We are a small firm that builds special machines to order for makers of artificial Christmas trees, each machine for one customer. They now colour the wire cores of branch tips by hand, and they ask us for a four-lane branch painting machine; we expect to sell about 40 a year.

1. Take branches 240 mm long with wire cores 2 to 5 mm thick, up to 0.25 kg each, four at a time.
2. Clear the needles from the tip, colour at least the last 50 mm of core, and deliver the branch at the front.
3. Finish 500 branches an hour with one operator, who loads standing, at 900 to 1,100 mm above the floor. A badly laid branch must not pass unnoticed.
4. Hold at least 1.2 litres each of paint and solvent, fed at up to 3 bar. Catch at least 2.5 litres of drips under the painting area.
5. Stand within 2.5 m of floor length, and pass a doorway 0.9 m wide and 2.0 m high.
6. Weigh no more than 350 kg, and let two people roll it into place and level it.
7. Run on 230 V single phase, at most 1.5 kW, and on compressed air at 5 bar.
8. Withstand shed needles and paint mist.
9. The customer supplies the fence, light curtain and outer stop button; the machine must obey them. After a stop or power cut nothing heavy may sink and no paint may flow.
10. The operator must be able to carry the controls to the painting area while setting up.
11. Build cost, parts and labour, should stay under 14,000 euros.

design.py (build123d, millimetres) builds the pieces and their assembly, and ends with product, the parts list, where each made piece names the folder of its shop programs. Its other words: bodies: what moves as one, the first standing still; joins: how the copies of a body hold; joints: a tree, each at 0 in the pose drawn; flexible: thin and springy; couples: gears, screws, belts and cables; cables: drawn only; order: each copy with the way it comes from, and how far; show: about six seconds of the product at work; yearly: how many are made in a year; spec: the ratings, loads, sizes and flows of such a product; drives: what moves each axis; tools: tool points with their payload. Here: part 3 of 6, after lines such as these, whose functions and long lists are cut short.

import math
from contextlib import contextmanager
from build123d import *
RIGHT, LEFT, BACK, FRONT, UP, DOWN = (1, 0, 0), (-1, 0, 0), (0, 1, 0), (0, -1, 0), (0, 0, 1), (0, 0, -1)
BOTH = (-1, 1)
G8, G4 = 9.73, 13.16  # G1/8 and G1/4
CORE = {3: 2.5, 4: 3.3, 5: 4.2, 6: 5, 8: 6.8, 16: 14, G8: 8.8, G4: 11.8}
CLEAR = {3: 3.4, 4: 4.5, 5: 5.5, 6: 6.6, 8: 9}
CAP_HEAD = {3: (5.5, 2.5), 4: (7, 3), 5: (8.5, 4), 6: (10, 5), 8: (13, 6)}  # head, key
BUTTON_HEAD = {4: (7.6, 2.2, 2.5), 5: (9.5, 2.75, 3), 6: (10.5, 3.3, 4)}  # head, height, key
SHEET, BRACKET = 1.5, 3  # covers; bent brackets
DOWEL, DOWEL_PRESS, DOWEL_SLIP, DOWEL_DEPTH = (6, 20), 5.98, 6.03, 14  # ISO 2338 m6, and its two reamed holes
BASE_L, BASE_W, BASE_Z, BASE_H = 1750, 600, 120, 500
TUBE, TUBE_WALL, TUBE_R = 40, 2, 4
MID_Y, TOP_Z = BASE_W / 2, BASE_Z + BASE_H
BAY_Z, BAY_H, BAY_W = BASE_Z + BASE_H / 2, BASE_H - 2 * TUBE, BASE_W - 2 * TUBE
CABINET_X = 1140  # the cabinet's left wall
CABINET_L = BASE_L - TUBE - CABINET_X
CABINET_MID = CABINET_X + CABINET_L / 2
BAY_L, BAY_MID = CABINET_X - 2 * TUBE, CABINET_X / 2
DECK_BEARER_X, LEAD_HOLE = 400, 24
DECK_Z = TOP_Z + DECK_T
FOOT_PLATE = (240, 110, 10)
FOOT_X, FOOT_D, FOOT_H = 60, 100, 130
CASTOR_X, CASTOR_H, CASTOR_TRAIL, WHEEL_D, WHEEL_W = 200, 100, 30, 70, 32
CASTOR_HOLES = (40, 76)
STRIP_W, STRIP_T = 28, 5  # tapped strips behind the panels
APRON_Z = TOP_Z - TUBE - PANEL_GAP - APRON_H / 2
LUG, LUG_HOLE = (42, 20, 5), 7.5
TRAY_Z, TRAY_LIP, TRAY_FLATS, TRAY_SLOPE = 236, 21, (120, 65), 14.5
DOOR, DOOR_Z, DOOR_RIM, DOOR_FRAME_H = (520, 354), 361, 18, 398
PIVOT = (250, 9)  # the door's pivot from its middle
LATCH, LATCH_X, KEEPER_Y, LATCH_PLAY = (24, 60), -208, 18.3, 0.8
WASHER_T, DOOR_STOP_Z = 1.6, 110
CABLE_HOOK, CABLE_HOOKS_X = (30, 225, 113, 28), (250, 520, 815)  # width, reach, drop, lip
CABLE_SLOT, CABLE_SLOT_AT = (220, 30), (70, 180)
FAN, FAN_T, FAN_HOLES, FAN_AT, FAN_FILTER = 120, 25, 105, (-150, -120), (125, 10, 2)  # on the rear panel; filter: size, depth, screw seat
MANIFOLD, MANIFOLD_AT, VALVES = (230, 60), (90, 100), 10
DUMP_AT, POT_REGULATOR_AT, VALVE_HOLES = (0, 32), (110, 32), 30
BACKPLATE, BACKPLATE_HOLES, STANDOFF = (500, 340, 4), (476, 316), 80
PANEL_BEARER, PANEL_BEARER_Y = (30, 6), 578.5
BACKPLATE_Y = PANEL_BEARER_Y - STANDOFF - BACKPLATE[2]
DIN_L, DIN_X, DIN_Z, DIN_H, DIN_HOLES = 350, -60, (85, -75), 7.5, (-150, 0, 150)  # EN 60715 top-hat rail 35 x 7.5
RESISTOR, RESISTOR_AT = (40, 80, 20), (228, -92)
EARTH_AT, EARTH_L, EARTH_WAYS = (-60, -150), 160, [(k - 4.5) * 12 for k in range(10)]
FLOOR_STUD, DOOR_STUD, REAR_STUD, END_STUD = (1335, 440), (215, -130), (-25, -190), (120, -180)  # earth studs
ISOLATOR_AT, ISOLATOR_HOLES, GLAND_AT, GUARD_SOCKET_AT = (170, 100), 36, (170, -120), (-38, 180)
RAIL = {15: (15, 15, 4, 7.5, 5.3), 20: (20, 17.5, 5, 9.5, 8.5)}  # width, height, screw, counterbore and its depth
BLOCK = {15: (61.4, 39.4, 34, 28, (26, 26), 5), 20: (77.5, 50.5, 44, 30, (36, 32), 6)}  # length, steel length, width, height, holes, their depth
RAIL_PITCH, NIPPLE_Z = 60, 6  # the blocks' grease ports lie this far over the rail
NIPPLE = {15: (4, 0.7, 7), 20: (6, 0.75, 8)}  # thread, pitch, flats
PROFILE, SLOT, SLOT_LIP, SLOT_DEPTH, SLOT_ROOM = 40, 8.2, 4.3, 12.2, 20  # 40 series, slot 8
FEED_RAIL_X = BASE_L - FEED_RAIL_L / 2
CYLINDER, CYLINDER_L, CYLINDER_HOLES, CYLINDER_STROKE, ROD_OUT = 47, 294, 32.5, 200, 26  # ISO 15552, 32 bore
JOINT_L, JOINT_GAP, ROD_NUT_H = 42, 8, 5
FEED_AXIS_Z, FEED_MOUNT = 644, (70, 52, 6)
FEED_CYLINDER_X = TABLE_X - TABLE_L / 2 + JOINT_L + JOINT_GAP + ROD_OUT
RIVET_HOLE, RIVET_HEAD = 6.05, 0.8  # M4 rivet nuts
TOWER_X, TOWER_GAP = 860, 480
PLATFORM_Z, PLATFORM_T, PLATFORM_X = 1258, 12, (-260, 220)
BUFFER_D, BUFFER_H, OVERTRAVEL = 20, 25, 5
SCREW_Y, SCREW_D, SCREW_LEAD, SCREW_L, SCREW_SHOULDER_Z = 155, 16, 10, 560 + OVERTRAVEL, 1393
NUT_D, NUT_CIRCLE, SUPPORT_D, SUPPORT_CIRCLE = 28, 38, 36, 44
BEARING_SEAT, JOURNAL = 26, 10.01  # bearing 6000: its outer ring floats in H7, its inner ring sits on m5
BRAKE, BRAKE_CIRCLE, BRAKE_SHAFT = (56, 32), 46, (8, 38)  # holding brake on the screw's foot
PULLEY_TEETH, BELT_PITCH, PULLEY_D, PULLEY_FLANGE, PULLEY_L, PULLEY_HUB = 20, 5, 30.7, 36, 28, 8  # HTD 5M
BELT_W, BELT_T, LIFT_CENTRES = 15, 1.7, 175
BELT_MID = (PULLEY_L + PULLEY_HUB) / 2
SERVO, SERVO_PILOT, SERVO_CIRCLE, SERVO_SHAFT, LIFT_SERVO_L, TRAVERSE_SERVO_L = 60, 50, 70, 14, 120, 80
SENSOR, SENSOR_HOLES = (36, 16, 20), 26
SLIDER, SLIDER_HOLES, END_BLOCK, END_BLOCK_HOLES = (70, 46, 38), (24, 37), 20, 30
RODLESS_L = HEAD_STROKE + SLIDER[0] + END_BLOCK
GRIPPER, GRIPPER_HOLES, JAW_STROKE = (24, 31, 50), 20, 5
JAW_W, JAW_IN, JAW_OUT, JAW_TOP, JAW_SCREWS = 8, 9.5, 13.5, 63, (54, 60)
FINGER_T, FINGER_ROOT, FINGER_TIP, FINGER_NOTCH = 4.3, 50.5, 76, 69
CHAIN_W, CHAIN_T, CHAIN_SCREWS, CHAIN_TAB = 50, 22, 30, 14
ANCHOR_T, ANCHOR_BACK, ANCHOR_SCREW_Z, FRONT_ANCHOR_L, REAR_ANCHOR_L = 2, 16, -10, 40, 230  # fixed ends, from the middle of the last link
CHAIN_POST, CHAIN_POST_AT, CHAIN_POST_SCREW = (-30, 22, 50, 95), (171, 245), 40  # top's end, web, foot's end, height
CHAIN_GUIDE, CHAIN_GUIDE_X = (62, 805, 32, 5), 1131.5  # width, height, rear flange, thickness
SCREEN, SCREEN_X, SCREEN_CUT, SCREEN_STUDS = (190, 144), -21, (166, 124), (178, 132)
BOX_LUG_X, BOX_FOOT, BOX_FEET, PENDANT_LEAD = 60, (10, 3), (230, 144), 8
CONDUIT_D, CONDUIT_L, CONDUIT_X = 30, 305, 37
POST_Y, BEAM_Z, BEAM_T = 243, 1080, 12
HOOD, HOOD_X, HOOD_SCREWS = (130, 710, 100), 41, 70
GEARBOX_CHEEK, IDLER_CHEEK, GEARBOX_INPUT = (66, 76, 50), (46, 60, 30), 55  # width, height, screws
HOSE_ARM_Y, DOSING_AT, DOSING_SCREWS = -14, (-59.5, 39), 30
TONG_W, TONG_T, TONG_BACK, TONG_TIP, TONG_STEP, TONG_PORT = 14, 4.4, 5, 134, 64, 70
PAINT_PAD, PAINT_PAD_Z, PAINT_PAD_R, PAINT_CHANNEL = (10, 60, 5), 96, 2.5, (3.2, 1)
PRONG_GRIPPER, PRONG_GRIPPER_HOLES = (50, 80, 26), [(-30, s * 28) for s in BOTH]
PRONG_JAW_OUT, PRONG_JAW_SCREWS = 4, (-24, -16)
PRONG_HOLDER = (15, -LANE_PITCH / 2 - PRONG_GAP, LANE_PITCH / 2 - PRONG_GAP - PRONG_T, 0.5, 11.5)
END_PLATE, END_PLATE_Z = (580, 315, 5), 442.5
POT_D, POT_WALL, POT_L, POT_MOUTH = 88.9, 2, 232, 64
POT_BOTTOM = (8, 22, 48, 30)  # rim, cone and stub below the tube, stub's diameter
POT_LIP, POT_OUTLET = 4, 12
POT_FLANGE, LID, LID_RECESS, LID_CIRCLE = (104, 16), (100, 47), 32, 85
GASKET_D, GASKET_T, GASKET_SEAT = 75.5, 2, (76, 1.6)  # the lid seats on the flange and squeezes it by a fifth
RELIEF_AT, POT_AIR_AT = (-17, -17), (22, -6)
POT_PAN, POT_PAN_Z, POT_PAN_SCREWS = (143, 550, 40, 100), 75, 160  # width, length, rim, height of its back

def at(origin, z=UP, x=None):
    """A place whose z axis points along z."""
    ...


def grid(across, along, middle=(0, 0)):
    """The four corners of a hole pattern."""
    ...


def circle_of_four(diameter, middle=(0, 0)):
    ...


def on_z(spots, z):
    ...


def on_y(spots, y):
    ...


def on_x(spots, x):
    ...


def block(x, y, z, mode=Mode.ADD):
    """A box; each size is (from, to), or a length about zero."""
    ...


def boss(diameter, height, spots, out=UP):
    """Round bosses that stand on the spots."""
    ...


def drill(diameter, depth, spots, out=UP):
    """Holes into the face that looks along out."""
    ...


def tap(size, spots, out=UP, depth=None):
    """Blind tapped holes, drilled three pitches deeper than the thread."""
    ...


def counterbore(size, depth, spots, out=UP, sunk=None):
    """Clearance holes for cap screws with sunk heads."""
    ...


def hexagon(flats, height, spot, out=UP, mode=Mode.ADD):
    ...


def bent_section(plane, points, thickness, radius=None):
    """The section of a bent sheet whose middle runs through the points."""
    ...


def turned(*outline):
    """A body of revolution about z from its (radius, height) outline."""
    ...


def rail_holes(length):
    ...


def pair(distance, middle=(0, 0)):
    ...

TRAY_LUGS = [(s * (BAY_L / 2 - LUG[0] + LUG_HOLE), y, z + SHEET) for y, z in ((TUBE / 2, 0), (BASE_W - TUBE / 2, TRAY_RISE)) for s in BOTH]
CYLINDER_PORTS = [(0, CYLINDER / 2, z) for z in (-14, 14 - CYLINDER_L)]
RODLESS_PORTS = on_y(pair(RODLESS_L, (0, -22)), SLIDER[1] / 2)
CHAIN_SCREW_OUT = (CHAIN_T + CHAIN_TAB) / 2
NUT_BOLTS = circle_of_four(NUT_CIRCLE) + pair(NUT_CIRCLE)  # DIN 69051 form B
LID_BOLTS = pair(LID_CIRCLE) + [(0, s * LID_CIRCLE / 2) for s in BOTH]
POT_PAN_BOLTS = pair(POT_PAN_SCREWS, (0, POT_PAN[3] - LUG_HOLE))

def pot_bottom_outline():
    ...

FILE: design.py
def make_pot_bottom():
    with BuildPart() as bottom:
        turned((0, 0), (0, -POT_BOTTOM[2]), *pot_bottom_outline())
        drill(POT_D - 2 * POT_WALL, POT_LIP, [(0, 0, 0)])  # leaves a welding lip as thick as the tube
        drill(CORE[G8], POT_BOTTOM[2], [(0, 0, 0)])
        drill(G8, POT_OUTLET, [(0, 0, -POT_BOTTOM[2])], DOWN)
    return bottom.part


def make_pot_flange():
    diameter, thick = POT_FLANGE
    with BuildPart() as ring:
        boss(diameter, thick, [(0, 0, 0)])
        chamfer(ring.edges().sort_by(Axis.Z)[-1], 1)
        drill(POT_MOUTH, thick, [(0, 0, thick)])
        tap(5, on_z(LID_BOLTS, thick), depth=9)
    return ring.part


def make_pot_gasket():
    with BuildPart() as gasket:
        boss(GASKET_D, GASKET_T, [(0, 0, 0)])
        drill(POT_MOUTH, GASKET_T, [(0, 0, GASKET_T)])
    return gasket.part


def make_pot_lid():
    diameter, height = LID
    with BuildPart() as lid:
        boss(diameter, height, [(0, 0, 0)])
        chamfer(lid.edges().sort_by(Axis.Z)[-1], 2)
        drill(POT_MOUTH, LID_RECESS, [(0, 0, 0)], DOWN)
        drill(*GASKET_SEAT, [(0, 0, 0)], DOWN)
        counterbore(5, height, on_z(LID_BOLTS, height), sunk=9)
        drill(G4, height - LID_RECESS, on_z([(0, 0), RELIEF_AT], height))
        drill(G8, height - LID_RECESS, [(*POT_AIR_AT, height)])
    return lid.part


# ================================================================ Bought: fasteners


def make_cap_screw(size, length):
    head, key = CAP_HEAD[size]
    with BuildPart() as screw:
        turned((0, -length), (size / 2, -length), (size / 2, 0), (head / 2, 0), (head / 2, 0.9 * size), (0.45 * head, size), (0, size))
        hexagon(key, -0.55 * size, (0, 0, size), mode=Mode.SUBTRACT)
    return screw.part


def make_button_screw(size, length):
    head, height, key = BUTTON_HEAD[size]
    with BuildPart() as screw:
        with BuildSketch(Plane.XZ):
            with BuildLine():
                rim, crown = (head / 2, 0.15 * height), (0.25 * head, height)
                Polyline(crown, (0, height), (0, -length), (size / 2, -length), (size / 2, 0), (head / 2, 0), rim)
                RadiusArc(crown, rim, 0.6 * head)
            make_face()
        revolve(axis=Axis.Z)
        hexagon(key, -0.6 * height, (0, 0, height), mode=Mode.SUBTRACT)
    return screw.part


def make_set_screw(size, length):
    with BuildPart() as screw:
        boss(size, length, [(0, 0, 0)], DOWN)
        hexagon(size / 2, -0.6 * size, (0, 0, 0), mode=Mode.SUBTRACT)
    return screw.part


def make_nut(size, flats, height):
    with BuildPart() as nut:
        hexagon(flats, height, (0, 0, 0))
        drill(size, height, [(0, 0, height)])
    return nut.part


def make_locking_nut(size, flats, body, height):
    with BuildPart() as nut:
        hexagon(flats, body, (0, 0, 0))
        boss(0.93 * flats, height, [(0, 0, 0)])
        drill(size, height, [(0, 0, height)])
    return nut.part


def make_rivet_nut():
    with BuildPart() as nut:
        turned((2, -8), (RIVET_HOLE / 2, -8), (RIVET_HOLE / 2, 0), (4.5, 0), (4.5, RIVET_HEAD), (2.35, RIVET_HEAD), (2.35, -3.5), (2, -3.5))
    return nut.part


def make_dowel():
    radius, length = DOWEL[0] / 2, DOWEL[1]
    with BuildPart() as dowel:
        turned((0, 0), (radius - 0.6, 0), (radius, 0.6), (radius, length - 0.6), (radius - 0.6, length), (0, length))
    return dowel.part


def make_circlip():
    """DIN 471, 10 x 1."""
    with BuildPart() as clip:
        boss(13.2, 1, [(0, 0, 0)])
        boss(3.6, 1, [(6.4, s * 2.4, 0) for s in BOTH])
        drill(9.6, 1, [(0, 0, 1)])
        drill(1.5, 1, [(6.4, s * 2.4, 1) for s in BOTH])
        block((0, 9), 1.6, (0, 1), Mode.SUBTRACT)
    return clip.part


def make_ring(bore, outside, height):
    with BuildPart() as ring:
        boss(outside, height, [(0, 0, 0)])
        drill(bore, height, [(0, 0, height)])
    return ring.part


def make_slot_nut():
    """Its origin lies in the profile's face, and x runs along the slot."""
    side = [(3.9, 1.2), (3.9, 0), (6.75, 0), (6.75, -4), (4.35, -6.4)]
    with BuildPart() as nut:
        with BuildSketch(Plane.YZ), Locations((0, -SLOT_LIP)):
            Polygon(*[(-y, z) for y, z in side], *side[::-1], align=None)
        extrude(amount=10, both=True)
        drill(6, SLOT_DEPTH, [(0, 0, 0)])
    return nut.part


def make_standoff(length):
    with BuildPart() as standoff:
        hexagon(10, length, (0, 0, 0))
        drill(6, 14, [(0, 0, length)])
        drill(6, 14, [(0, 0, 0)], DOWN)
    return standoff.part


def make_pivot_screw():
    with BuildPart() as screw:
        turned((0, -6), (2.5, -6), (2.5, 0), (3, 0), (3, 4), (5, 4), (5, 8.5), (0, 8.5))
        hexagon(3, -2.5, (0, 0, 8.5), mode=Mode.SUBTRACT)
    return screw.part


def make_buffer():
    with BuildPart() as buffer:
        boss(BUFFER_D, BUFFER_H, [(0, 0, 0)])
        fillet(buffer.edges().sort_by(Axis.Z)[-1], 2)
        boss(6, 10, [(0, 0, 0)], DOWN)
    return buffer.part


# ================================================================ Bought: base fittings


def make_levelling_foot():
    with BuildPart() as foot:
        turned((0, 0), (FOOT_D / 2, 0), (FOOT_D / 2, 18), (FOOT_D / 2 - 6, 25), (14, 29), (0, 29))
        hexagon(24, 13, (0, 0, 29))
        boss(16, FOOT_H, [(0, 0, 0)])
    return foot.part


def make_castor_fork():
    """It swivels on a ball race under its plate, below the screw heads, and the wheel trails along x."""
    axle, crown = WHEEL_D / 2 - CASTOR_H, -14
    with BuildPart() as fork:
        with BuildSketch(Plane.XZ) as cheek:
            Polygon((-26, crown), (-26, crown - 10), (CASTOR_TRAIL - 14, axle - 14), (CASTOR_TRAIL + 14, axle - 14), (CASTOR_TRAIL + 14, axle + 10), (26, crown), align=None)
            fillet(cheek.vertices().group_by(Axis.Y)[0], 12)
        extrude(amount=WHEEL_W / 2 + 5, both=True)
        block((-30, 80), WHEEL_W + 2, (-CASTOR_H, crown - 5), Mode.SUBTRACT)
        block(CASTOR_HOLES[0] + 16, CASTOR_HOLES[1] + 16, (-3, 0))
        boss(50, 1 - crown, [(0, 0, 0)], DOWN)
        boss(10, WHEEL_W + 16, [(CASTOR_TRAIL, -WHEEL_W / 2 - 8, axle)], BACK)
        drill(CLEAR[6], 3, on_z(grid(*CASTOR_HOLES), 0))
    return fork.part


def make_castor_wheel():
    axle = (CASTOR_TRAIL, -WHEEL_W / 2, WHEEL_D / 2 - CASTOR_H)
    with BuildPart() as wheel:
        boss(WHEEL_D, WHEEL_W, [axle], BACK)
        fillet(wheel.edges().filter_by(GeomType.CIRCLE), 4)
        drill(10, WHEEL_W, [axle], FRONT)
    return wheel.part


def make_latch():
    with BuildPart() as latch:
        with BuildSketch(Plane.XZ):
            RectangleRounded(*LATCH, 2)
            SlotOverall(LATCH[1] + 14, 7, rotation=90)
        extrude(amount=4)
        boss(16, 18, [(0, 0, 0)], BACK)
        drill(8.1, 22, [(0, 18, 0)], BACK)
    return latch.part


def make_latch_spindle():
    with BuildPart() as spindle:
        boss(8, 22.2, [(0, -4.1, 0)], BACK)
        boss(14, 2, [(0, -4.1, 0)], FRONT)
        block(5, (-12, -4.1), 36)
        boss(12, 1, [(0, 18.1, 0)], BACK)
        block(6, (19, 22.1), 6)
        drill(4, 10, [(0, 22.1, 0)], BACK)
    return spindle.part


def make_latch_tongue():
    with BuildPart() as tongue:
        block((-DOOR[0] / 2 - LATCH_X - 14, 9), (KEEPER_Y + LATCH_PLAY, 22.1), 16)
        block(6, (19, 23), 6, Mode.SUBTRACT)
    return tongue.part


def make_filter_regulator():
    """Its origin lies on the shoulder under the bracket."""
    with BuildPart() as unit:
        block(52, 52, (-56, 0))
        chamfer(unit.edges().filter_by(Axis.Z), 9)
        turned((0, -174), (5, -174), (5, -165), (10, -165), (10, -155), (17, -152), (21, -145), (21, -70), (24, -70), (24, -56), (0, -56))
        turned((0, 0), (18, 0), (18, 12), (17.5, 12), (17.5, 48), (15, 51), (0, 51))
        block(30, 62, (-47, -17))
        boss(14, 12, [(26, 0, -32)], RIGHT)
        boss(42, 24, [(36, 0, -32)], RIGHT)  # gauge
        drill(37, 1.5, [(60, 0, -32)], RIGHT)
        for s in BOTH:
            drill(G4, 12, [(0, s * 31, -32)], (0, s, 0))
    return unit.part


def make_fitting(size):
    """Straight push-in fitting."""
    with BuildPart() as fitting:
        hexagon(size + 3, 7, (0, 0, 0))
        boss(size, 6, [(0, 0, 0)], DOWN)
        boss(size + 1, 11, [(0, 0, 0)])
        drill(round(size * 0.6), 17, [(0, 0, 11)])
    return fitting.part


def make_drain_cock():
    with BuildPart() as cock:
        hexagon(17, 7, (0, 0, 0))
        boss(G4, 9, [(0, 0, 0)], DOWN)
        boss(9, 20, [(0, 0, 0)])
        block(32, 3, (9, 15))
        drill(6, 12, [(0, 0, 20)])
        drill(6, 12, [(0, 0, -9)], DOWN)
    return cock.part


def make_box_foot():
    diameter, height = BOX_FOOT
    with BuildPart() as foot:
        turned((0, -height), (0.42 * diameter, -height), (diameter / 2, 0), (0, 0))
    return foot.part


# ================================================================ Bought: guides and drives


def rail_section(size, play=0):
    half, height = RAIL[size][0] / 2 + play, RAIL[size][1]
    waist = half - 0.135 * size
    side = [(half, 0), (half, 0.45 * height), (waist, 0.58 * height), (waist, 0.68 * height), (half, 0.8 * height), (half, height + play)]
    with BuildSketch(Plane.YZ) as section:
        Polygon(*side, *[(-y, z) for y, z in side[::-1]], align=None)
    return section.sketch


def make_rail(size, length):
    _, height, screw, head, sunk = RAIL[size]
    with BuildPart() as rail:
        extrude(rail_section(size), amount=length / 2, both=True)
        with Locations(*[(x, 0, height) for x in rail_holes(length)]):
            CounterBoreHole(CLEAR[screw] / 2, head / 2, sunk)
    return rail.part


def grease_port(size):
    return (BLOCK[size][0] / 2, 0, RAIL[size][1] + NIPPLE_Z)


def make_block(size):
    length, steel, width, height, holes, depth = BLOCK[size]
    with BuildPart() as carriage:
        block(steel, width, (4.5, height))
        block(length, width - 1, (4.5, height - 1.2))  # end caps and seals
        extrude(rail_section(size, 0.05), amount=length, both=True, mode=Mode.SUBTRACT)
        drill(RAIL[size][2], depth, on_z(grid(*holes), height))
        drill(NIPPLE[size][0], 5, [grease_port(size)], RIGHT)
    return carriage.part


def make_grease_nipple(size):
    thread, _, flats = NIPPLE[size]
    with BuildPart() as nipple:
        turned((0, 0), (2, 0), (2, 3.5), (2.8, 4.3), (2.8, 5.5), (1.5, 7), (0, 7))
        hexagon(flats, 2.5, (0, 0, 0))
        boss(thread, 4, [(0, 0, 0)], DOWN)
    return nipple.part


def make_flush_nipple():
    radius = NIPPLE[15][0] / 2
    with BuildPart() as nipple:
        turned((0, -4), (radius, -4), (radius, 0), (1.2, 0), (0.5, -1), (0, -1))
        block(2 * radius, 0.6, (-0.6, 0), Mode.SUBTRACT)
    return nipple.part


def make_air_cylinder():
    cap = 28
    with BuildPart() as body:
        block(CYLINDER, CYLINDER, (-cap, 0))
        block(CYLINDER, CYLINDER, (-CYLINDER_L, cap - CYLINDER_L))
        block(CYLINDER - 3, CYLINDER - 3, (-CYLINDER_L, 0))
        fillet(body.edges().filter_by(Axis.Z), 5)
        boss(30, 18, [(0, 0, 0)])
        drill(32, CYLINDER_L - 2 * cap, [(0, 0, -cap)])
        drill(12.1, cap + 18, [(0, 0, 18)])
        drill(6, 16, on_z(grid(CYLINDER_HOLES, CYLINDER_HOLES), 0))
        drill(G8, 8, CYLINDER_PORTS, BACK)
        for z in (-cap - 30, cap + 5 - CYLINDER_L):  # reed switches
            block(6, (0, CYLINDER / 2), (z, z + 25))
        drill(32, CYLINDER_L - 2 * cap, [(0, 0, -cap)])
    return body.part


def make_piston_rod():
    low, high = 28.1 - CYLINDER_L, -28.1 - CYLINDER_STROKE
    with BuildPart() as rod:
        turned((0, low), (15.95, low), (15.95, high), (6, high), (6, ROD_OUT), (5, ROD_OUT), (5, ROD_OUT + 22), (0, ROD_OUT + 22))
    return rod.part


def make_floating_joint():
    with BuildPart() as joint:
        hexagon(17, JOINT_L, (0, 0, 0))
        boss(26, 22, [(0, 0, 12)])
        drill(10, 20, [(0, 0, 0)], DOWN)
        drill(8, 14, [(0, 0, JOINT_L)])
    return joint.part

def make_rodless_cylinder():
    """It hangs under z = 0."""
    with BuildPart() as body:
        boss(26.4, RODLESS_L, [(-RODLESS_L / 2, 0, -20)], RIGHT)
        for x, _ in pair(RODLESS_L):
            block((x - END_BLOCK / 2, x + END_BLOCK / 2), SLIDER[1], (-36, 0))
        drill(G8, 8, RODLESS_PORTS, BACK)
        drill(5, 10, on_z(grid(RODLESS_L, END_BLOCK_HOLES), 0))
    return body.part


def make_rodless_slider():
    length, width, height = SLIDER
    with BuildPart() as slider:
        block(length, width, (-height, -2))
        drill(26.5, length, [(length / 2, 0, -20)], RIGHT)
        drill(4, 8, on_z(grid(*SLIDER_HOLES), -height), DOWN)
    return slider.part


def make_gripper():
    width, length, height = GRIPPER
    with BuildPart() as body:
        block(width, length, (0, height))
        chamfer(body.edges().filter_by(Axis.Z), 1.5)
        drill(4, 34, on_z(grid(width, 16), 0), DOWN)  # grooves for the reed switches
        block(10.1, length - 2, (height - 7.05, height - 1.95), Mode.SUBTRACT)
        for s in BOTH:
            block(JAW_W + 0.1, (s * (JAW_IN - JAW_STROKE), s * JAW_OUT), (height - 2, height), Mode.SUBTRACT)
        drill(4, 8, [(0, s * GRIPPER_HOLES / 2, 0) for s in BOTH], DOWN)
        drill(5, 4, [(width / 2, 0, z) for z in (12, 28)], RIGHT)
    return body.part


def make_gripper_jaw():
    top = GRIPPER[2]
    with BuildPart() as jaw:
        block((0.1, 5), (-6, JAW_OUT), (top - 7, top - 2))  # its rack
        block((0.5, JAW_W / 2), (JAW_IN, JAW_OUT), (top - 2, top))
        block(JAW_W, (JAW_IN, JAW_OUT), (top - 1.8, JAW_TOP))
        drill(CLEAR[3], JAW_OUT - JAW_IN, [(0, JAW_OUT, z) for z in JAW_SCREWS], BACK)
    return jaw.part


def make_prong_gripper():
    length, width, height = PRONG_GRIPPER
    with BuildPart() as body:
        block((-length, 0), width, height)
        for y in (-14, 14):  # grooves for the reed switches
            block((-length, -12), (y - 2, y + 2), (height / 2 - 3, height / 2), Mode.SUBTRACT)
        block((-8.05, -2.95), width - 8, 20.1, Mode.SUBTRACT)
        for s in BOTH:
            block((-3, 0), (s * -28, s * (JAW_STROKE - 12)), (s * 0.45, s * 11.55), Mode.SUBTRACT)
        counterbore(4, height, on_z(PRONG_GRIPPER_HOLES, height / 2), sunk=8)
        boss(8, 8, [(x, -width / 2, 2) for x in (-38, -14)], FRONT)  # throttle elbows
        boss(9, 24, [(x, -width / 2 - 8, 8) for x in (-38, -14)], DOWN)
    return body.part


def make_prong_jaw():
    with BuildPart() as jaw:
        block((-8, -3), (-28, 20), (0.1, 10))  # its rack
        block((-3, 0), (-28, -12), (0.5, 10))
        block((-2.9, PRONG_JAW_OUT), (-28, -12), PRONG_HOLDER[3:])
        drill(3, 6, [(PRONG_JAW_OUT, y, sum(PRONG_HOLDER[3:]) / 2) for y in PRONG_JAW_SCREWS], RIGHT)
    return jaw.part


def make_servo(length):
    with BuildPart() as case:
        with BuildSketch():
            RectangleRounded(SERVO, SERVO, 4)
        extrude(amount=-7)
        with BuildSketch():
            Rectangle(SERVO, SERVO)
            with Locations(*grid(SERVO, SERVO)):
                RectangleRounded(22, 22, 5, mode=Mode.SUBTRACT)
        extrude(amount=4 - length)
        boss(SERVO - 6, length, [(0, 0, 0)], DOWN)  # encoder cap
        boss(SERVO_PILOT - 0.05, 3, [(0, 0, 0)])
        block(20, (SERVO / 2, SERVO / 2 + 10), (-52, -14))  # power and encoder sockets
        drill(CLEAR[4], 7, on_z(circle_of_four(SERVO_CIRCLE), 0))
        drill(SERVO_SHAFT + 0.1, 14, [(0, 0, 3)])
        drill(30.1, 40.1, [(0, 0, -9.95)])
    return case.part


def make_keyed_shaft():
    """Rotor of a servo, or output of the gearbox: a 14 shaft with a DIN 6885 key 5 x 5."""
    with BuildPart() as shaft:
        boss(SERVO_SHAFT, 40, [(0, 0, -10)])
        chamfer(shaft.edges().sort_by(Axis.Z)[-1], 0.5)
        boss(30, 40, [(0, 0, -10)], DOWN)
        block(5, (0, SERVO_SHAFT / 2 + 2), (12, 28))
    return shaft.part


def make_gearbox():
    """Output along z; the motor comes on along x."""
    face = (GEARBOX_INPUT, 0, -SERVO / 2)
    with BuildPart() as case:
        block((-SERVO / 2, GEARBOX_INPUT), SERVO, (-SERVO, 0))
        chamfer(case.edges().filter_by(Axis.X), 1.5)
        boss(SERVO_PILOT - 0.05, 2, [(0, 0, 0)])
        drill(SERVO_SHAFT + 0.1, 14, [(0, 0, 2)])
        drill(30.1, 40.1, [(0, 0, -9.95)])
        drill(SERVO_PILOT, 3.5, [face], RIGHT)
        drill(24.1, GEARBOX_INPUT, [face], RIGHT)
        drill(28.1, 6.1, [(30.05, 0, -SERVO / 2)], RIGHT)
        drill(4, 10, on_z(circle_of_four(SERVO_CIRCLE), 0))
        drill(4, 11, on_x(circle_of_four(SERVO_CIRCLE, face[1:]), GEARBOX_INPUT), RIGHT)
    return case.part


def make_gearbox_input():
    """The hub on the motor's shaft, in the motor's own frame."""
    with BuildPart() as hub:
        turned((0, 39.9), (12, 39.9), (12, 31), (14, 31), (14, 25), (12, 25), (12, 6), (SERVO_SHAFT / 2, 6), (SERVO_SHAFT / 2, 31), (0, 31))
        block(5, (0, SERVO_SHAFT / 2 + 2.3), (6, 31), Mode.SUBTRACT)
    return hub.part


def toothed_wheel():
    """Twenty HTD 5M teeth between two flanges, above the hub."""
    with BuildSketch(Plane.XY.offset(PULLEY_HUB)) as teeth:
        Circle(PULLEY_D / 2)
        with PolarLocations(PULLEY_D / 2 - 0.55, PULLEY_TEETH):
            Circle(1.6, mode=Mode.SUBTRACT)
    extrude(teeth.sketch, amount=PULLEY_L - PULLEY_HUB)
    boss(PULLEY_FLANGE, 1.5, [(0, 0, PULLEY_HUB), (0, 0, PULLEY_L - 1.5)])


def make_pulley(bore):
    with BuildPart() as pulley:
        toothed_wheel()
        boss(24, PULLEY_HUB, [(0, 0, 0)])
        drill(bore, PULLEY_L, [(0, 0, PULLEY_L)])
        block(5 if bore > 12 else 4, (0, bore / 2 + 2.3), (0, PULLEY_L), Mode.SUBTRACT)
        drill(4, 12, [(12, 0, PULLEY_HUB / 2)], RIGHT)
    return pulley.part


def make_idler():
    with BuildPart() as idler:
        toothed_wheel()
        drill(12.1, PULLEY_L, [(0, 0, PULLEY_L)])
        drill(18.1, 14.1, [(0, 0, BELT_MID + 7.05)])
    return idler.part


def make_idler_stud():
    seat = PULLEY_HUB - 2.5
    with BuildPart() as stud:
        turned((0, -12), (4, -12), (4, seat), (8, seat), (8, PULLEY_HUB - 0.5), (6, PULLEY_HUB - 0.5), (6, PULLEY_L), (0, PULLEY_L))
        boss(18, 14, [(0, 0, BELT_MID - 7)])  # inner rings of its two sealed bearings
        hexagon(5, -4, (0, 0, PULLEY_L), mode=Mode.SUBTRACT)
    return stud.part


def make_belt(centres):
    with BuildPart() as belt:
        with BuildSketch(), Locations((centres / 2, 0)):
            SlotCenterToCenter(centres, PULLEY_D + 2 * BELT_T)
            SlotCenterToCenter(centres, PULLEY_D, mode=Mode.SUBTRACT)
        extrude(amount=BELT_W / 2, both=True)
    return belt.part


def make_ball_screw():
    """It hangs from the shoulder at z = 0; pulley, bearings and lock nut sit on the journal above."""
    with BuildPart() as screw:
        seat, stub, end = JOURNAL / 2, BRAKE_SHAFT[0] / 2, BRAKE_SHAFT[1]
        foot = [(0, end), (stub - 0.5, end), (stub, end - 0.5), (stub, 11), (4.5, 11), (seat, 10.5), (seat, 9.1), (4.8, 9.1), (4.8, 8), (seat, 8), (seat, 0), (SCREW_D / 2, 0)]
        turned(*[(r, -SCREW_L - z) for r, z in foot], (SCREW_D / 2, 0), (6, 0), (6, 72), (0, 72))
        block(4, (0, 7.5), (6, 24))
        block(2, (0, stub + 0.8), (2 - SCREW_L - end, 14 - SCREW_L - end))  # DIN 6885 key 2 x 2 for the brake
    return screw.part


def make_ball_nut():
    with BuildPart() as nut:
        boss(48, 10, [(0, 0, 0)], DOWN)
        block(48, 40, 20, Mode.INTERSECT)
        boss(NUT_D, 47, [(0, 0, 0)])
        chamfer(nut.edges().sort_by(Axis.Z)[-1], 0.8)
        drill(SCREW_D + 0.4, 57, [(0, 0, 47)])
        drill(CLEAR[5], 10, on_z(NUT_BOLTS, 0))
    return nut.part


def make_screw_support():
    """FK12 flange housing with a pair of angular contact bearings."""
    with BuildPart() as housing:
        boss(54, 10, [(0, 0, 0)])
        block(44, 44, 20, Mode.INTERSECT)
        boss(SUPPORT_D - 0.04, 17, [(0, 0, 0)], DOWN)
        chamfer(housing.edges().sort_by(Axis.Z)[0], 0.8)
        drill(19.1, 27, [(0, 0, 10)])
        drill(24.1, 16.1, [(0, 0, 4.05)])
        drill(CLEAR[4], 10, on_z(circle_of_four(SUPPORT_CIRCLE), 10))
    return housing.part


def make_support_rings():
    with BuildPart() as rings:
        turned((6, -19), (9.5, -19), (9.5, -12), (12, -12), (12, 4), (9.5, 4), (9.5, 11), (6, 11))
    return rings.part


def make_screw_brake():
    """It hangs under z = 0."""
    diameter, height = BRAKE
    with BuildPart() as housing:
        boss(diameter, height, [(0, 0, 0)], DOWN)
        chamfer(housing.edges().sort_by(Axis.Z)[0], 1)
        drill(16.1, height, [(0, 0, 0)])
        drill(38.1, 4.1, [(0, 0, -4.95)])
        drill(CLEAR[4], height, on_z(circle_of_four(BRAKE_CIRCLE), 0))
    return housing.part


def make_screw_brake_disc():
    bore = BRAKE_SHAFT[0] / 2
    with BuildPart() as disc:
        turned((bore, -17), (8, -17), (8, -9), (19, -9), (19, -5), (8, -5), (8, -2), (bore + 0.5, -2), (bore, -2.5))
        block(2, (0, bore + 1), (-17, 0), Mode.SUBTRACT)
    return disc.part


def make_cable_chain(radius, short, long):
    """A closed energy chain that rises from its bracket at the origin and loops over toward +x."""
    with BuildPart() as chain:
        for wall, mode in ((0, Mode.ADD), (2.5, Mode.SUBTRACT)):
            with BuildSketch(Plane.XZ):
                with Locations((radius, short)):
                    Circle(radius + CHAIN_T / 2 - wall)
                    Circle(radius - CHAIN_T / 2 + wall, mode=Mode.SUBTRACT)
                    Rectangle(4 * radius, 2 * radius, align=(Align.CENTER, Align.MIN), mode=Mode.INTERSECT)
                for x, length in ((0, short), (2 * radius, short + long)):
                    with Locations((x, short)):
                        Rectangle(CHAIN_T - 2 * wall, length, align=(Align.CENTER, Align.MAX))
            extrude(amount=CHAIN_W / 2 - wall, both=True, mode=mode)
        block((-CHAIN_T / 2 - CHAIN_TAB, -CHAIN_T / 2), CHAIN_W, (0, 4))
        drill(CLEAR[4], 4, [(-CHAIN_SCREW_OUT, s * CHAIN_SCREWS / 2, 4) for s in BOTH])
    return chain.part


def make_chain_anchor(length):
    """A chain's fixed end bracket. The last link ends at the origin between its cheeks; the leads are tied into the channel below."""
    back, side = ANCHOR_BACK - ANCHOR_T / 2, (CHAIN_W + ANCHOR_T) / 2 + 0.3
    with BuildPart() as anchor:
        extrude(bent_section(Plane.XY.offset(-length), [(-CHAIN_T / 2, -side), (back, -side), (back, side), (-CHAIN_T / 2, side)], ANCHOR_T), amount=length + CHAIN_T)
        drill(6, 2 * CHAIN_W, [(0, CHAIN_W, CHAIN_T / 2)], BACK)
        drill(CLEAR[4], ANCHOR_T, on_x(pair(CHAIN_SCREWS, (0, ANCHOR_SCREW_Z)), ANCHOR_BACK), RIGHT)
    return anchor.part


# ================================================================ Bought: sensors, controls and valves


def make_proximity_switch():
    with BuildPart() as switch:
        block(*SENSOR[:2], (0, SENSOR[2]))
        fillet(switch.edges().filter_by(Axis.Z), 2)
        drill(4, 8, on_z(pair(SENSOR_HOLES), 0), DOWN)
    return switch.part


def make_barrel_sensor(size, flats):
    with BuildPart() as sensor:
        boss(size, 22, [(0, 0, 0)])
        hexagon(flats, -3, (0, 0, 0))
        boss(size, 8, [(0, 0, 0)], DOWN)
    return sensor.part


def make_touch_screen():
    with BuildPart() as screen:
        block(SCREEN[0], (-5, 0), SCREEN[1])
        block(SCREEN[0] - 24, (-5, -4.6), SCREEN[1] - 30, Mode.SUBTRACT)
        block(SCREEN_CUT[0] - 1, (0, 30), SCREEN_CUT[1] - 1)
        boss(4, 8, on_y(grid(*SCREEN_STUDS), 0), BACK)
    return screen.part


def make_button(diameter, height):
    with BuildPart() as button:
        boss(diameter, 10, [(0, 0, height - 10)])
        fillet(button.edges().sort_by(Axis.Z)[-1], 5)
        boss(28, height - 9, [(0, 0, 0)])
        boss(22, 42, [(0, 0, 0)], DOWN)
    return button.part


def make_din_rail():
    with BuildPart() as rail:
        block(DIN_L, (-DIN_H, 0), 27)
        block(DIN_L, (-DIN_H, 1 - DIN_H), 35)
        block(DIN_L, (-DIN_H, -1), 25, Mode.SUBTRACT)
        drill(CLEAR[4], 1, [(x, 0, 0) for x in DIN_HOLES], BACK)
    return rail.part


def make_din_device(width, height, depth, poles):
    """A case that clips over the top-hat rail, with a row of terminals on each shoulder."""
    shoulder = 0.7 * depth
    with BuildPart() as device:
        block(width, (-shoulder, 3), height)
        block(width, (-depth, 0), 0.55 * height)
        block(width, (0, 1), 35, Mode.SUBTRACT)
        block(width, (1, 3), 33.8, Mode.SUBTRACT)
        with BuildSketch(Plane.XZ.offset(shoulder)), GridLocations(width / poles, 0.8 * height, poles, 2):
            Rectangle(4, 5)
        extrude(amount=-4, mode=Mode.SUBTRACT)
    return device.part


def make_flanged_case(width, height, depth):
    """A servo drive or mains filter, with a screw tab at each end."""
    with BuildPart() as case:
        block(width, (-depth, 0), height)
        block(width, (-3, 0), height + 28)
        for z in (-height / 4, height / 4):  # plugs
            block(width / 3, (-depth - 10, 0), (z - height / 6, z + height / 6))
        drill(CLEAR[4], 3, [(0, 0, s * (height / 2 + 7)) for s in BOTH], BACK)
    return case.part


def make_braking_resistor():
    """It takes what the lift gives back on its way down."""
    width, height, depth = RESISTOR
    with BuildPart() as case:
        block(width, (-depth, 0), height)
        block(width, (-3, 0), height + 28)
        with BuildSketch(Plane.XZ.offset(depth)), GridLocations(6, 1, 6, 1):  # cooling ribs
            Rectangle(3, height)
        extrude(amount=-1.5, mode=Mode.SUBTRACT)
        drill(CLEAR[4], 3, [(0, 0, s * (height / 2 + 7)) for s in BOTH], BACK)
    return case.part


def make_wire_duct():
    with BuildPart() as duct:
        block(DIN_L, (-60, 0), 30)
        block(DIN_L, (-60, -2), 26, Mode.SUBTRACT)
        with BuildSketch(), Locations((0, -36)), GridLocations(25, 1, 13, 1):
            Rectangle(10, 48)
        extrude(amount=15, both=True, mode=Mode.SUBTRACT)
        drill(CLEAR[4], 2, [(x, 0, 0) for x in DIN_HOLES], BACK)
    return duct.part


def make_earth_bar():
    with BuildPart() as bar:
        block(EARTH_L, (-3, 0), 12)
        block(EARTH_L - 36, (-12, 0), 12)
        drill(5, 12, [(x, -7, 6) for x in EARTH_WAYS])
        drill(CLEAR[4], 3, on_y(pair(EARTH_L - 16), 0), BACK)
    return bar.part


def make_fan():
    with BuildPart() as fan:
        with BuildSketch(Plane.YZ):
            RectangleRounded(FAN, FAN, 6)
            Circle(FAN / 2 - 3, mode=Mode.SUBTRACT)
            Circle(22)
            with PolarLocations(39, 7):
                Rectangle(40, 3, rotation=20)
        extrude(amount=FAN_T)
        drill(CLEAR[4], FAN_T, on_x(grid(FAN_HOLES, FAN_HOLES), 0), LEFT)
    return fan.part


def make_fan_filter():
    size, depth, seat = FAN_FILTER
    with BuildPart() as frame:
        with BuildSketch():
            RectangleRounded(size, size, 6)
            with GridLocations(1, 10, 1, 9):
                Rectangle(size - 14, 7, mode=Mode.SUBTRACT)
        extrude(amount=depth)
        counterbore(4, depth, on_z(grid(FAN_HOLES, FAN_HOLES), depth), sunk=depth - seat)
    return frame.part


def make_guard_socket():
    """IEC 61076-2-101, M12 with eight poles."""
    with BuildPart() as socket:
        hexagon(19, 3.5, (0, 0, 0))
        boss(16, 10, [(0, 0, 0)], DOWN)
        boss(15, 14, [(0, 0, 0)])
        drill(11, 9, [(0, 0, 14)])
    return socket.part


def make_isolator():
    with BuildPart() as switch:
        block(50, 60, (-55, 0))
        drill(4, 8, on_z(pair(ISOLATOR_HOLES), 0))
        block(6, 6, (-12, 0), Mode.SUBTRACT)
    return switch.part


def make_isolator_knob():
    with BuildPart() as knob:
        block(6, 6, (-12, 4))
        boss(26, 8, [(0, 0, 2)])
        block(10, 44, (8, 26))
        drill(7, 10, [(5, 14, 18)], RIGHT)  # for a padlock
    return knob.part


def make_gland():
    with BuildPart() as gland:
        turned((5, -8), (8, -8), (8, 0), (7.6, 0), (7.6, 5.5), (10.6, 5.5), (10.6, 19), (7.6, 25), (5, 25))
        hexagon(19, 3.5, (0, 0, 0))
        drill(10, 33, [(0, 0, 25)])
    return gland.part


def make_edge_grommet():
    """A membrane shuts the slot, and each lead pierces it."""
    length, width = CABLE_SLOT
    with BuildPart() as grommet:
        for grow, start, thick in ((0, 0, SHEET), (4, -1.5, 1.5), (4, SHEET, 1.5)):
            with BuildSketch(Plane.YZ.offset(start)):
                SlotOverall(length + grow, width + grow)
            extrude(amount=thick)
        for lane, diameter in SLOT_LEADS:
            drill(diameter, 6, [(4, lane - MID_Y - CABLE_SLOT_AT[0], 0)], RIGHT)
    return grommet.part


def make_grommet(hole, bore, grip):
    """It sits in a sheet that lies under z = 0."""
    seat, lip, thick = hole / 2, hole / 2 + 2, 1.5
    with BuildPart() as grommet:
        turned((bore / 2, -grip - thick), (lip, -grip - thick), (lip, -grip), (seat, -grip), (seat, 0), (lip, 0), (lip, thick), (bore / 2, thick))
    return grommet.part


def make_conduit_plug():
    with BuildPart() as plug:
        boss(CONDUIT_D, 2, [(0, 0, 0)])
        fillet(plug.edges().sort_by(Axis.Z)[-1], 1)
        boss(CONDUIT_D - 6, 12, [(0, 0, 0)], DOWN)
        boss(CONDUIT_D - 2 * SHEET + 0.08, 1, [(0, 0, z) for z in (-3, -7, -11)], DOWN)  # ribs, as pressed in
        drill(PENDANT_LEAD, 14, [(0, 0, 2)])
    return plug.part


def make_earth_stud():
    with BuildPart() as stud:
        boss(6.5, 1, [(0, 0, 0)])
        boss(5, 11, [(0, 0, 0)])
    return stud.part


def make_earth_tag():
    with BuildPart() as tag:
        boss(10, 0.8, [(0, 0, 0)])
        block((0, 10), 4, (0, 0.8))
        boss(5, 10, [(8, 0, 2.5)], RIGHT)
        drill(5.3, 0.8, [(0, 0, 0.8)])
    return tag.part


def make_manifold():
    length, height = MANIFOLD
    with BuildPart() as manifold:
        block((-22, 0), length, height)
        with BuildSketch(Plane.YZ.offset(-22)), GridLocations(19, 1, VALVES, 1):
            Rectangle(18, height + 16)
        extrude(amount=-26)
        drill(4, 10, on_x(pair(length - 20), 0), RIGHT)
    return manifold.part


def make_dump_valve():
    with BuildPart() as valve:
        block((-40, 0), 50, 40)
        block((-70, -40), (-24, -2), 28)  # coil
        boss(22, 26, [(-40, 13, 0)], LEFT)  # pressure switch
        boss(10, 10, [(-20, 0, -20)], DOWN)  # throttle of the soft start
        drill(4, 10, on_x(pair(VALVE_HOLES), 0), RIGHT)
    return valve.part


def make_pot_regulator():
    with BuildPart() as regulator:
        block((-40, 0), 40, 40)
        boss(28, 36, [(-40, 0, 0)], LEFT)
        boss(36, 22, [(-20, 20, 0)], BACK)  # gauge
        drill(4, 10, on_x(pair(VALVE_HOLES), 0), RIGHT)
    return regulator.part


def valve_foot():
    block(30, 2 * VALVE_HOLES + 14, (0, 3))
    drill(CLEAR[4], 3, [(0, s * VALVE_HOLES, 3) for s in BOTH])


def make_paint_valve():
    with BuildPart() as valve:
        valve_foot()
        block(30, 40, (0, 45))
        for s in BOTH:  # one coil for paint, one for solvent
            boss(50, 20, [(s * 1.5, 0, 36)], (s, 0, 0))
    return valve.part


def make_vent_valve():
    with BuildPart() as valve:
        valve_foot()
        block(30, 44, (0, 44))
        boss(26, 8, [(0, 0, 44)])
        block(8, 36, (52, 64))
        boss(36, 20, [(-15, 0, 24)], LEFT)  # gauge
    return valve.part


def make_dosing_valve():
    with BuildPart() as valve:
        block(20, DOSING_SCREWS + 10, (0, 10))
        block(20, 20, (10, 28))  # coil
        drill(CLEAR[3], 10, [(0, s * DOSING_SCREWS / 2, 10) for s in BOTH])
    return valve.part


def make_paint_elbow():
    with BuildPart() as elbow:
        boss(5, 4, [(0, 0, 0)], DOWN)
        hexagon(7, 7.5, (0, 0, 0))
        drill(2, 9.5, [(0, 0, -4)], DOWN)
        drill(3, 5, [(4.1, 0, 5)], RIGHT)
    return elbow.part


def make_level_switch():
    with BuildPart() as switch:
        turned((0, -260), (4, -260), (4, -12), (G4 / 2, -12), (G4 / 2, 0), (10, 0), (10, 14), (9, 16), (9, 98), (10, 100), (10, 112), (7, 114), (7, 132), (0, 132))
    return switch.part


def make_relief_valve():
    with BuildPart() as valve:
        turned((3, -10), (G4 / 2, -10), (G4 / 2, 0), (13, 0), (13, 34), (12, 35), (8, 35), (8, 20), (0, 20), (0, 10), (3, 10))
    return valve.part


# ================================================================ Fitting, in the order of assembly

# Screws in the moving links, and all set screws, go in with medium thread locker.
PLACES, BODIES, JOINS, ORDER = {}, {"frame": []}, [], []
BENCHES, ON_BODY = [ORDER], ["frame"]
JOINTS, COUPLES, DRIVES = [], [], []


def way_of(place, way=UP):
    return tuple(round(v, 5) for v in (place * Pos(way)).position - place.position)


def enter(piece, place, body=None):
    """Records one copy and gives its name."""
    PLACES.setdefault(piece, []).append(place)
    name = f"{piece}-{len(PLACES[piece])}"
    BODIES.setdefault(body or ON_BODY[-1], []).append(name)
    return name


def step(names, way, travel):
    """way: the side that it comes from, a list of moves, or a word for what is laid in place."""
    how = {"in_place": way} if isinstance(way, str) else {"path": way} if isinstance(way, list) else {"from": way, "travel": travel}
    BENCHES[-1].append({"put": names, **(how if BENCHES[-1] else {})})
    return names


def put(piece, place, way=UP, travel=60):
    return step([enter(piece, place)], way, travel)[0]


def put_all(piece, places, way=UP, travel=60):
    return step([enter(piece, place) for place in places], way, travel)


def put_unit(parts, way=UP, travel=60):
    """The parts of one bought unit: (piece, place, body)."""
    return step([enter(*part) for part in parts], way, travel)


def fasten(piece, place, spots, out=UP, travel=45, via=()):
    """Screws or nuts that bear on these spots of a placed piece. via: the further moves out of a closed room."""
    way = way_of(place, out)
    return put_all(piece, [place * at(spot, out) for spot in spots], [tuple(Vector(way) * travel), *via] if via else way, travel)


def join(kind, copy, *others):
    JOINS.extend([copy, other, kind] for other in others)
    return copy


@contextmanager
def aside(name, way=UP, travel=100):
    """What is built on the bench and then fitted as one."""
    BENCHES.append([])
    yield
    ORDER.append({"group": name, "steps": BENCHES.pop()})
    step(["@" + name], way, travel)


@contextmanager
def moving(body):
    ON_BODY.append(body)
    yield
    ON_BODY.pop()


def joint(name, kind, on, place, axis, limits=None, **more):
    """A joint, named as the body that it moves."""
    JOINTS.append({"name": name, "type": kind, "on": on, "moves": name, "at": tuple(place.position), "axis": axis, **({"range": limits} if limits else {}), **more})


def drive(name, by, rated, peak, speed, **more):
    DRIVES.append({"joint": name, "by": by, "rated": rated, "peak": peak, "speed": speed, **more})


HOME = Location()
TOWER = Pos(TOWER_X, MID_Y, 0)
PLATFORM = TOWER * Pos(0, 0, PLATFORM_Z)
PARTITION = Pos(CABINET_X, MID_Y, BAY_Z)
END_PANEL = at((BASE_L, MID_Y, BAY_Z), RIGHT, BACK)
REAR_PANEL = at((CABINET_MID, BASE_W, BAY_Z), BACK, LEFT)
PANEL_BOARD = Pos(CABINET_MID, BACKPLATE_Y, DOOR_Z)
DOOR_PLACE = Pos(CABINET_MID, 0, DOOR_Z)
TRAY = Pos(BAY_MID, 0, TRAY_Z)
BEAM = Pos(HOOD_X, MID_Y, BEAM_Z + BEAM_T)
SIDES = ((TUBE / 2, RIGHT), (BASE_W - TUBE / 2, LEFT))  # front and rear: the tube's middle, and the way its x runs
OUT_OF_BAY, OUT_OF_CABINET = [(0, -BASE_W, 0)], [(0, BASE_W + 50, 0)]
PIVOT_Z = DOOR[1] / 2 + WASHER_T
EARTH_STUDS = {"frame": Pos(*FLOOR_STUD, BASE_Z + TUBE + SHEET) * Rot(0, 0, 90), "door": DOOR_PLACE * at(on_y([DOOR_STUD], SHEET)[0], BACK),
               "rear panel": REAR_PANEL * at((*REAR_STUD, -SHEET), DOWN), "end panel": END_PANEL * at((*END_STUD, -SHEET), DOWN)}


def fit_earth_tag(stud, via=()):
    fasten("Earth tag", EARTH_STUDS[stud], [(0, 0, 1)], via=via)
    fasten("Locking nut M5", EARTH_STUDS[stud], [(0, 0, 1.8)], via=via)


def weld_base():
    ends_x, wall_x = (TUBE / 2, BASE_L - TUBE / 2), CABINET_X - TUBE / 2

    def ring(z, long_pieces, crosses_x):
        front = put(long_pieces[0], at((BASE_L / 2, SIDES[0][0], z), UP, RIGHT))
        ends = [join("weld", put("End tube", at((x, MID_Y, z), UP, run)), front) for x, run in zip(ends_x, (FRONT, BACK))]
        rear = join("weld", put(long_pieces[1], at((BASE_L / 2, SIDES[1][0], z), UP, LEFT)), *ends)
        return (front, rear), ends, [join("weld", put("Cross tube", at((x, MID_Y, z), UP, BACK)), front, rear) for x in crosses_x]

    bottom, bottom_ends, _ = ring(BASE_Z + TUBE / 2, ("Bottom tube", "Bottom tube"), [wall_x])
    for end, x, run in zip(bottom_ends, (0, BASE_L), (RIGHT, LEFT)):
        for tube, y in zip(bottom, (FOOT_PLATE[1] / 2, BASE_W - FOOT_PLATE[1] / 2)):
            join("weld", put("Foot plate", at((x, y, BASE_Z - FOOT_PLATE[2]), UP, run), DOWN), tube, end)
    posts = {(x, k): join("weld", put("Frame post", at((x, SIDES[k][0], BAY_Z), LEFT, UP)), bottom[k]) for x in (*ends_x, wall_x) for k in (0, 1)}
    floor = join("weld", put("Cabinet sheet", Pos(CABINET_MID, MID_Y, BASE_Z + TUBE)), *bottom)  # stitch welds
    join("weld", put("Earth stud", EARTH_STUDS["frame"]), floor)
    join("weld", put("Partition", PARTITION, RIGHT), posts[wall_x, 0], posts[wall_x, 1])
    with aside("top ring"):
        top, top_ends, crosses = ring(TOP_Z - TUBE / 2, ("Front tube", "Rear tube"), [DECK_BEARER_X, wall_x, FEED_CYLINDER_X])
        join("weld", put("Cabinet sheet", Pos(CABINET_MID, MID_Y, TOP_Z - TUBE - SHEET), DOWN), *top)
    for (_, k), post in posts.items():
        join("weld", post, top[k])
    for x, _ in pair(BACKPLATE_HOLES[0], (CABINET_MID, 0)):
        join("weld", put("Panel bearer", Pos(x, PANEL_BEARER_Y, BAY_Z), BACK), bottom[1], top[1])
    for x in CABLE_HOOKS_X:
        join("weld", put("Cable hook", Pos(x, BASE_W - TUBE, TOP_Z), UP, 130), top[1])
    deck = join("weld", put("Deck", Pos(0, 0, TOP_Z)), *top, top_ends[0], *crosses[:2])
    join("weld", put("Chain guide", Pos(CHAIN_GUIDE_X, MID_Y + CHAIN_POST_AT[1], DECK_Z)), deck)
    for tube, (y, run) in zip(top, SIDES):  # both pads and the deck's two seats are then milled in one setting
        join("weld", put("Rail pad", at((FEED_RAIL_X, y, TOP_Z), UP, run)), tube)
    join("weld", put("Cylinder mount", Pos(FEED_CYLINDER_X, MID_Y, FEED_AXIS_Z)), crosses[2])
    join("weld", put("End plate", Pos(0, MID_Y, END_PLATE_Z), LEFT), posts[ends_x[0], 0], posts[ends_x[0], 1])
    inset = SHEET + STRIP_T / 2
    for k, y, out, run in ((0, inset, FRONT, BACK), (1, BASE_W - inset, BACK, FRONT)):
        join("weld", put("Apron strip", at((TUBE, y, APRON_Z), out, RIGHT), out), posts[ends_x[0], k])
        join("weld", put("Apron strip", at((CABINET_X - TUBE, y, APRON_Z), out, LEFT), out), posts[wall_x, k])
        join("weld", put("Panel strip", at((BASE_L - inset, TUBE + k * BAY_W, BAY_Z), RIGHT, run), RIGHT), posts[ends_x[1], k])
    join("weld", put("Panel strip", at((CABINET_X, BASE_W - inset, BAY_Z), BACK, RIGHT), BACK), posts[wall_x, 1])
    join("weld", put("Panel strip", at((BASE_L - TUBE, BASE_W - inset, BAY_Z), BACK, LEFT), BACK), posts[ends_x[1], 1])
    for x, y, z in TRAY_LUGS:
        join("weld", put("Lug", TRAY * at((x, y, z - SHEET), UP, LEFT if x < 0 else RIGHT)), posts[ends_x[0] if x < 0 else wall_x, int(y > MID_Y)])
    for y, z in POT_PAN_BOLTS:  # they stand up past the tube, so that the screws have room behind
        join("weld", put("Lug", at((-LUG[2], MID_Y + y, POT_PAN_Z + z), LEFT, DOWN), LEFT), bottom_ends[0])
    with aside("door frame", FRONT):
        frame = put("Door frame", DOOR_PLACE)
        for s in BOTH:
            join("weld", put("Lug", DOOR_PLACE * at((*PIVOT, s * PIVOT_Z), (0, 0, -s), BACK), BACK), frame)
        join("weld", put("Lug", DOOR_PLACE * at((SHEET + (LUG[1] - CABINET_L) / 2, KEEPER_Y, LUG_HOLE - LUG[0] / 2), BACK, UP), BACK), frame)
        join("weld", put("Lug", DOOR_PLACE * at((LUG_HOLE - CABINET_L / 2, DOOR_RIM, DOOR_STOP_Z), FRONT), BACK), frame)  # the door's stop
    join("weld", frame, posts[wall_x, 0], posts[ends_x[1], 0])
    join("weld", put("Lintel", DOOR_PLACE * Pos(0, DOOR_RIM, DOOR_FRAME_H / 2), FRONT), frame, top[0])


def fit_feet():
    for plate in PLACES["Foot plate"]:
        put_unit([("Castor fork", plate * Pos(CASTOR_X, 0, 0)), ("Castor wheel", plate * Pos(CASTOR_X, 0, 0))], DOWN)
        fasten("Button screw M6x12", plate, on_z(grid(*CASTOR_HOLES, (CASTOR_X, 0)), -3), DOWN)
        fasten("Nut M16", plate, [(FOOT_X, 0, 0)], DOWN)
        put("Levelling foot", plate * Pos(FOOT_X, 0, FOOT_PLATE[2] - BASE_Z), DOWN)


def fit_rail(piece, size, length, place, screw):
    put(piece, place, way_of(place))
    fasten(screw, place, [(x, 0, RAIL[size][1] - RAIL[size][4]) for x in rail_holes(length)])


def fit_blocks(size, places, way, travel=60, nipple="Grease nipple"):
    """Guide blocks, each with a nipple in the end that its x points to."""
    put_all(f"Guide block {size}", places, way, travel)
    for place in places:
        fasten(nipple, place, [grease_port(size)], RIGHT)


def fit_cylinder(place, body, mount_thickness, screw):
    """An air cylinder on its front face, with a floating joint on the rod."""
    parts = put_unit([("Air cylinder", place), ("Piston rod", place, body)], way_of(place, DOWN))
    fasten(screw, place, on_z(grid(CYLINDER_HOLES, CYLINDER_HOLES), mount_thickness))
    fasten("Push-in fitting G8", place, CYLINDER_PORTS, BACK)
    with moving(body):
        fasten("Rod nut", place, [(0, 0, ROD_OUT + JOINT_GAP - ROD_NUT_H)])
        put("Floating joint", place * Pos(0, 0, ROD_OUT + JOINT_GAP), way_of(place))
    return parts


def fit_gripper(name, piece, place, half_turn, closing, shut=False):
    """A parallel gripper on the bench. Gives each jaw's body and place."""
    jaws = [(body, place * turn * Pos(Vector(closing) * JAW_STROKE * shut)) for body, turn in ((name, HOME), (name + " mate", half_turn))]
    case, jaw, mate = put_unit([(piece, place), *[(f"{piece} jaw {side}", where, body) for side, (body, where) in zip("AB", jaws)]])
    for body, where in jaws:
        joint(body, "slide", ON_BODY[-1], where, way_of(where, closing), (-JAW_STROKE, 0) if shut else (0, JAW_STROKE))
    COUPLES.append({"follows": name + " mate", "drive": name, "ratio": 1, "between": [mate, jaw], "unit": True})
    drive(name, [case, jaw], 30, 36, 50)  # at each jaw, at 5 and 6 bar
    return jaws


def fit_fingers(jaws, piece, pad=None):
    for body, jaw in jaws:
        seat = jaw * Pos(0, JAW_IN, FINGER_ROOT)
        with moving(body):
            if pad:
                with aside(body + " finger", way_of(jaw)):
                    finger = put(piece, seat)
                    join("press", put(pad, jaw * at((0, JAW_IN - TONG_T, PAINT_PAD_Z), BACK), way_of(jaw, FRONT)), finger)
            else:
                put(piece, seat, way_of(jaw))
            fasten("Cap screw M3x8", jaw, [(0, JAW_OUT, z) for z in JAW_SCREWS], BACK)


def fit_chain_anchor(piece, place):
    put(piece, place, way_of(place, LEFT))
    fasten("Button screw M4x8", place, on_x(pair(CHAIN_SCREWS, (0, ANCHOR_SCREW_Z)), ANCHOR_BACK - ANCHOR_T), LEFT)


def fit_pulley(piece, place, bore, way):
    pulley = put(piece, place, way, 80)
    fasten("Set screw M4x5", place, [(bore / 2 + 5, 0, PULLEY_HUB / 2)], RIGHT, 10)
    return pulley
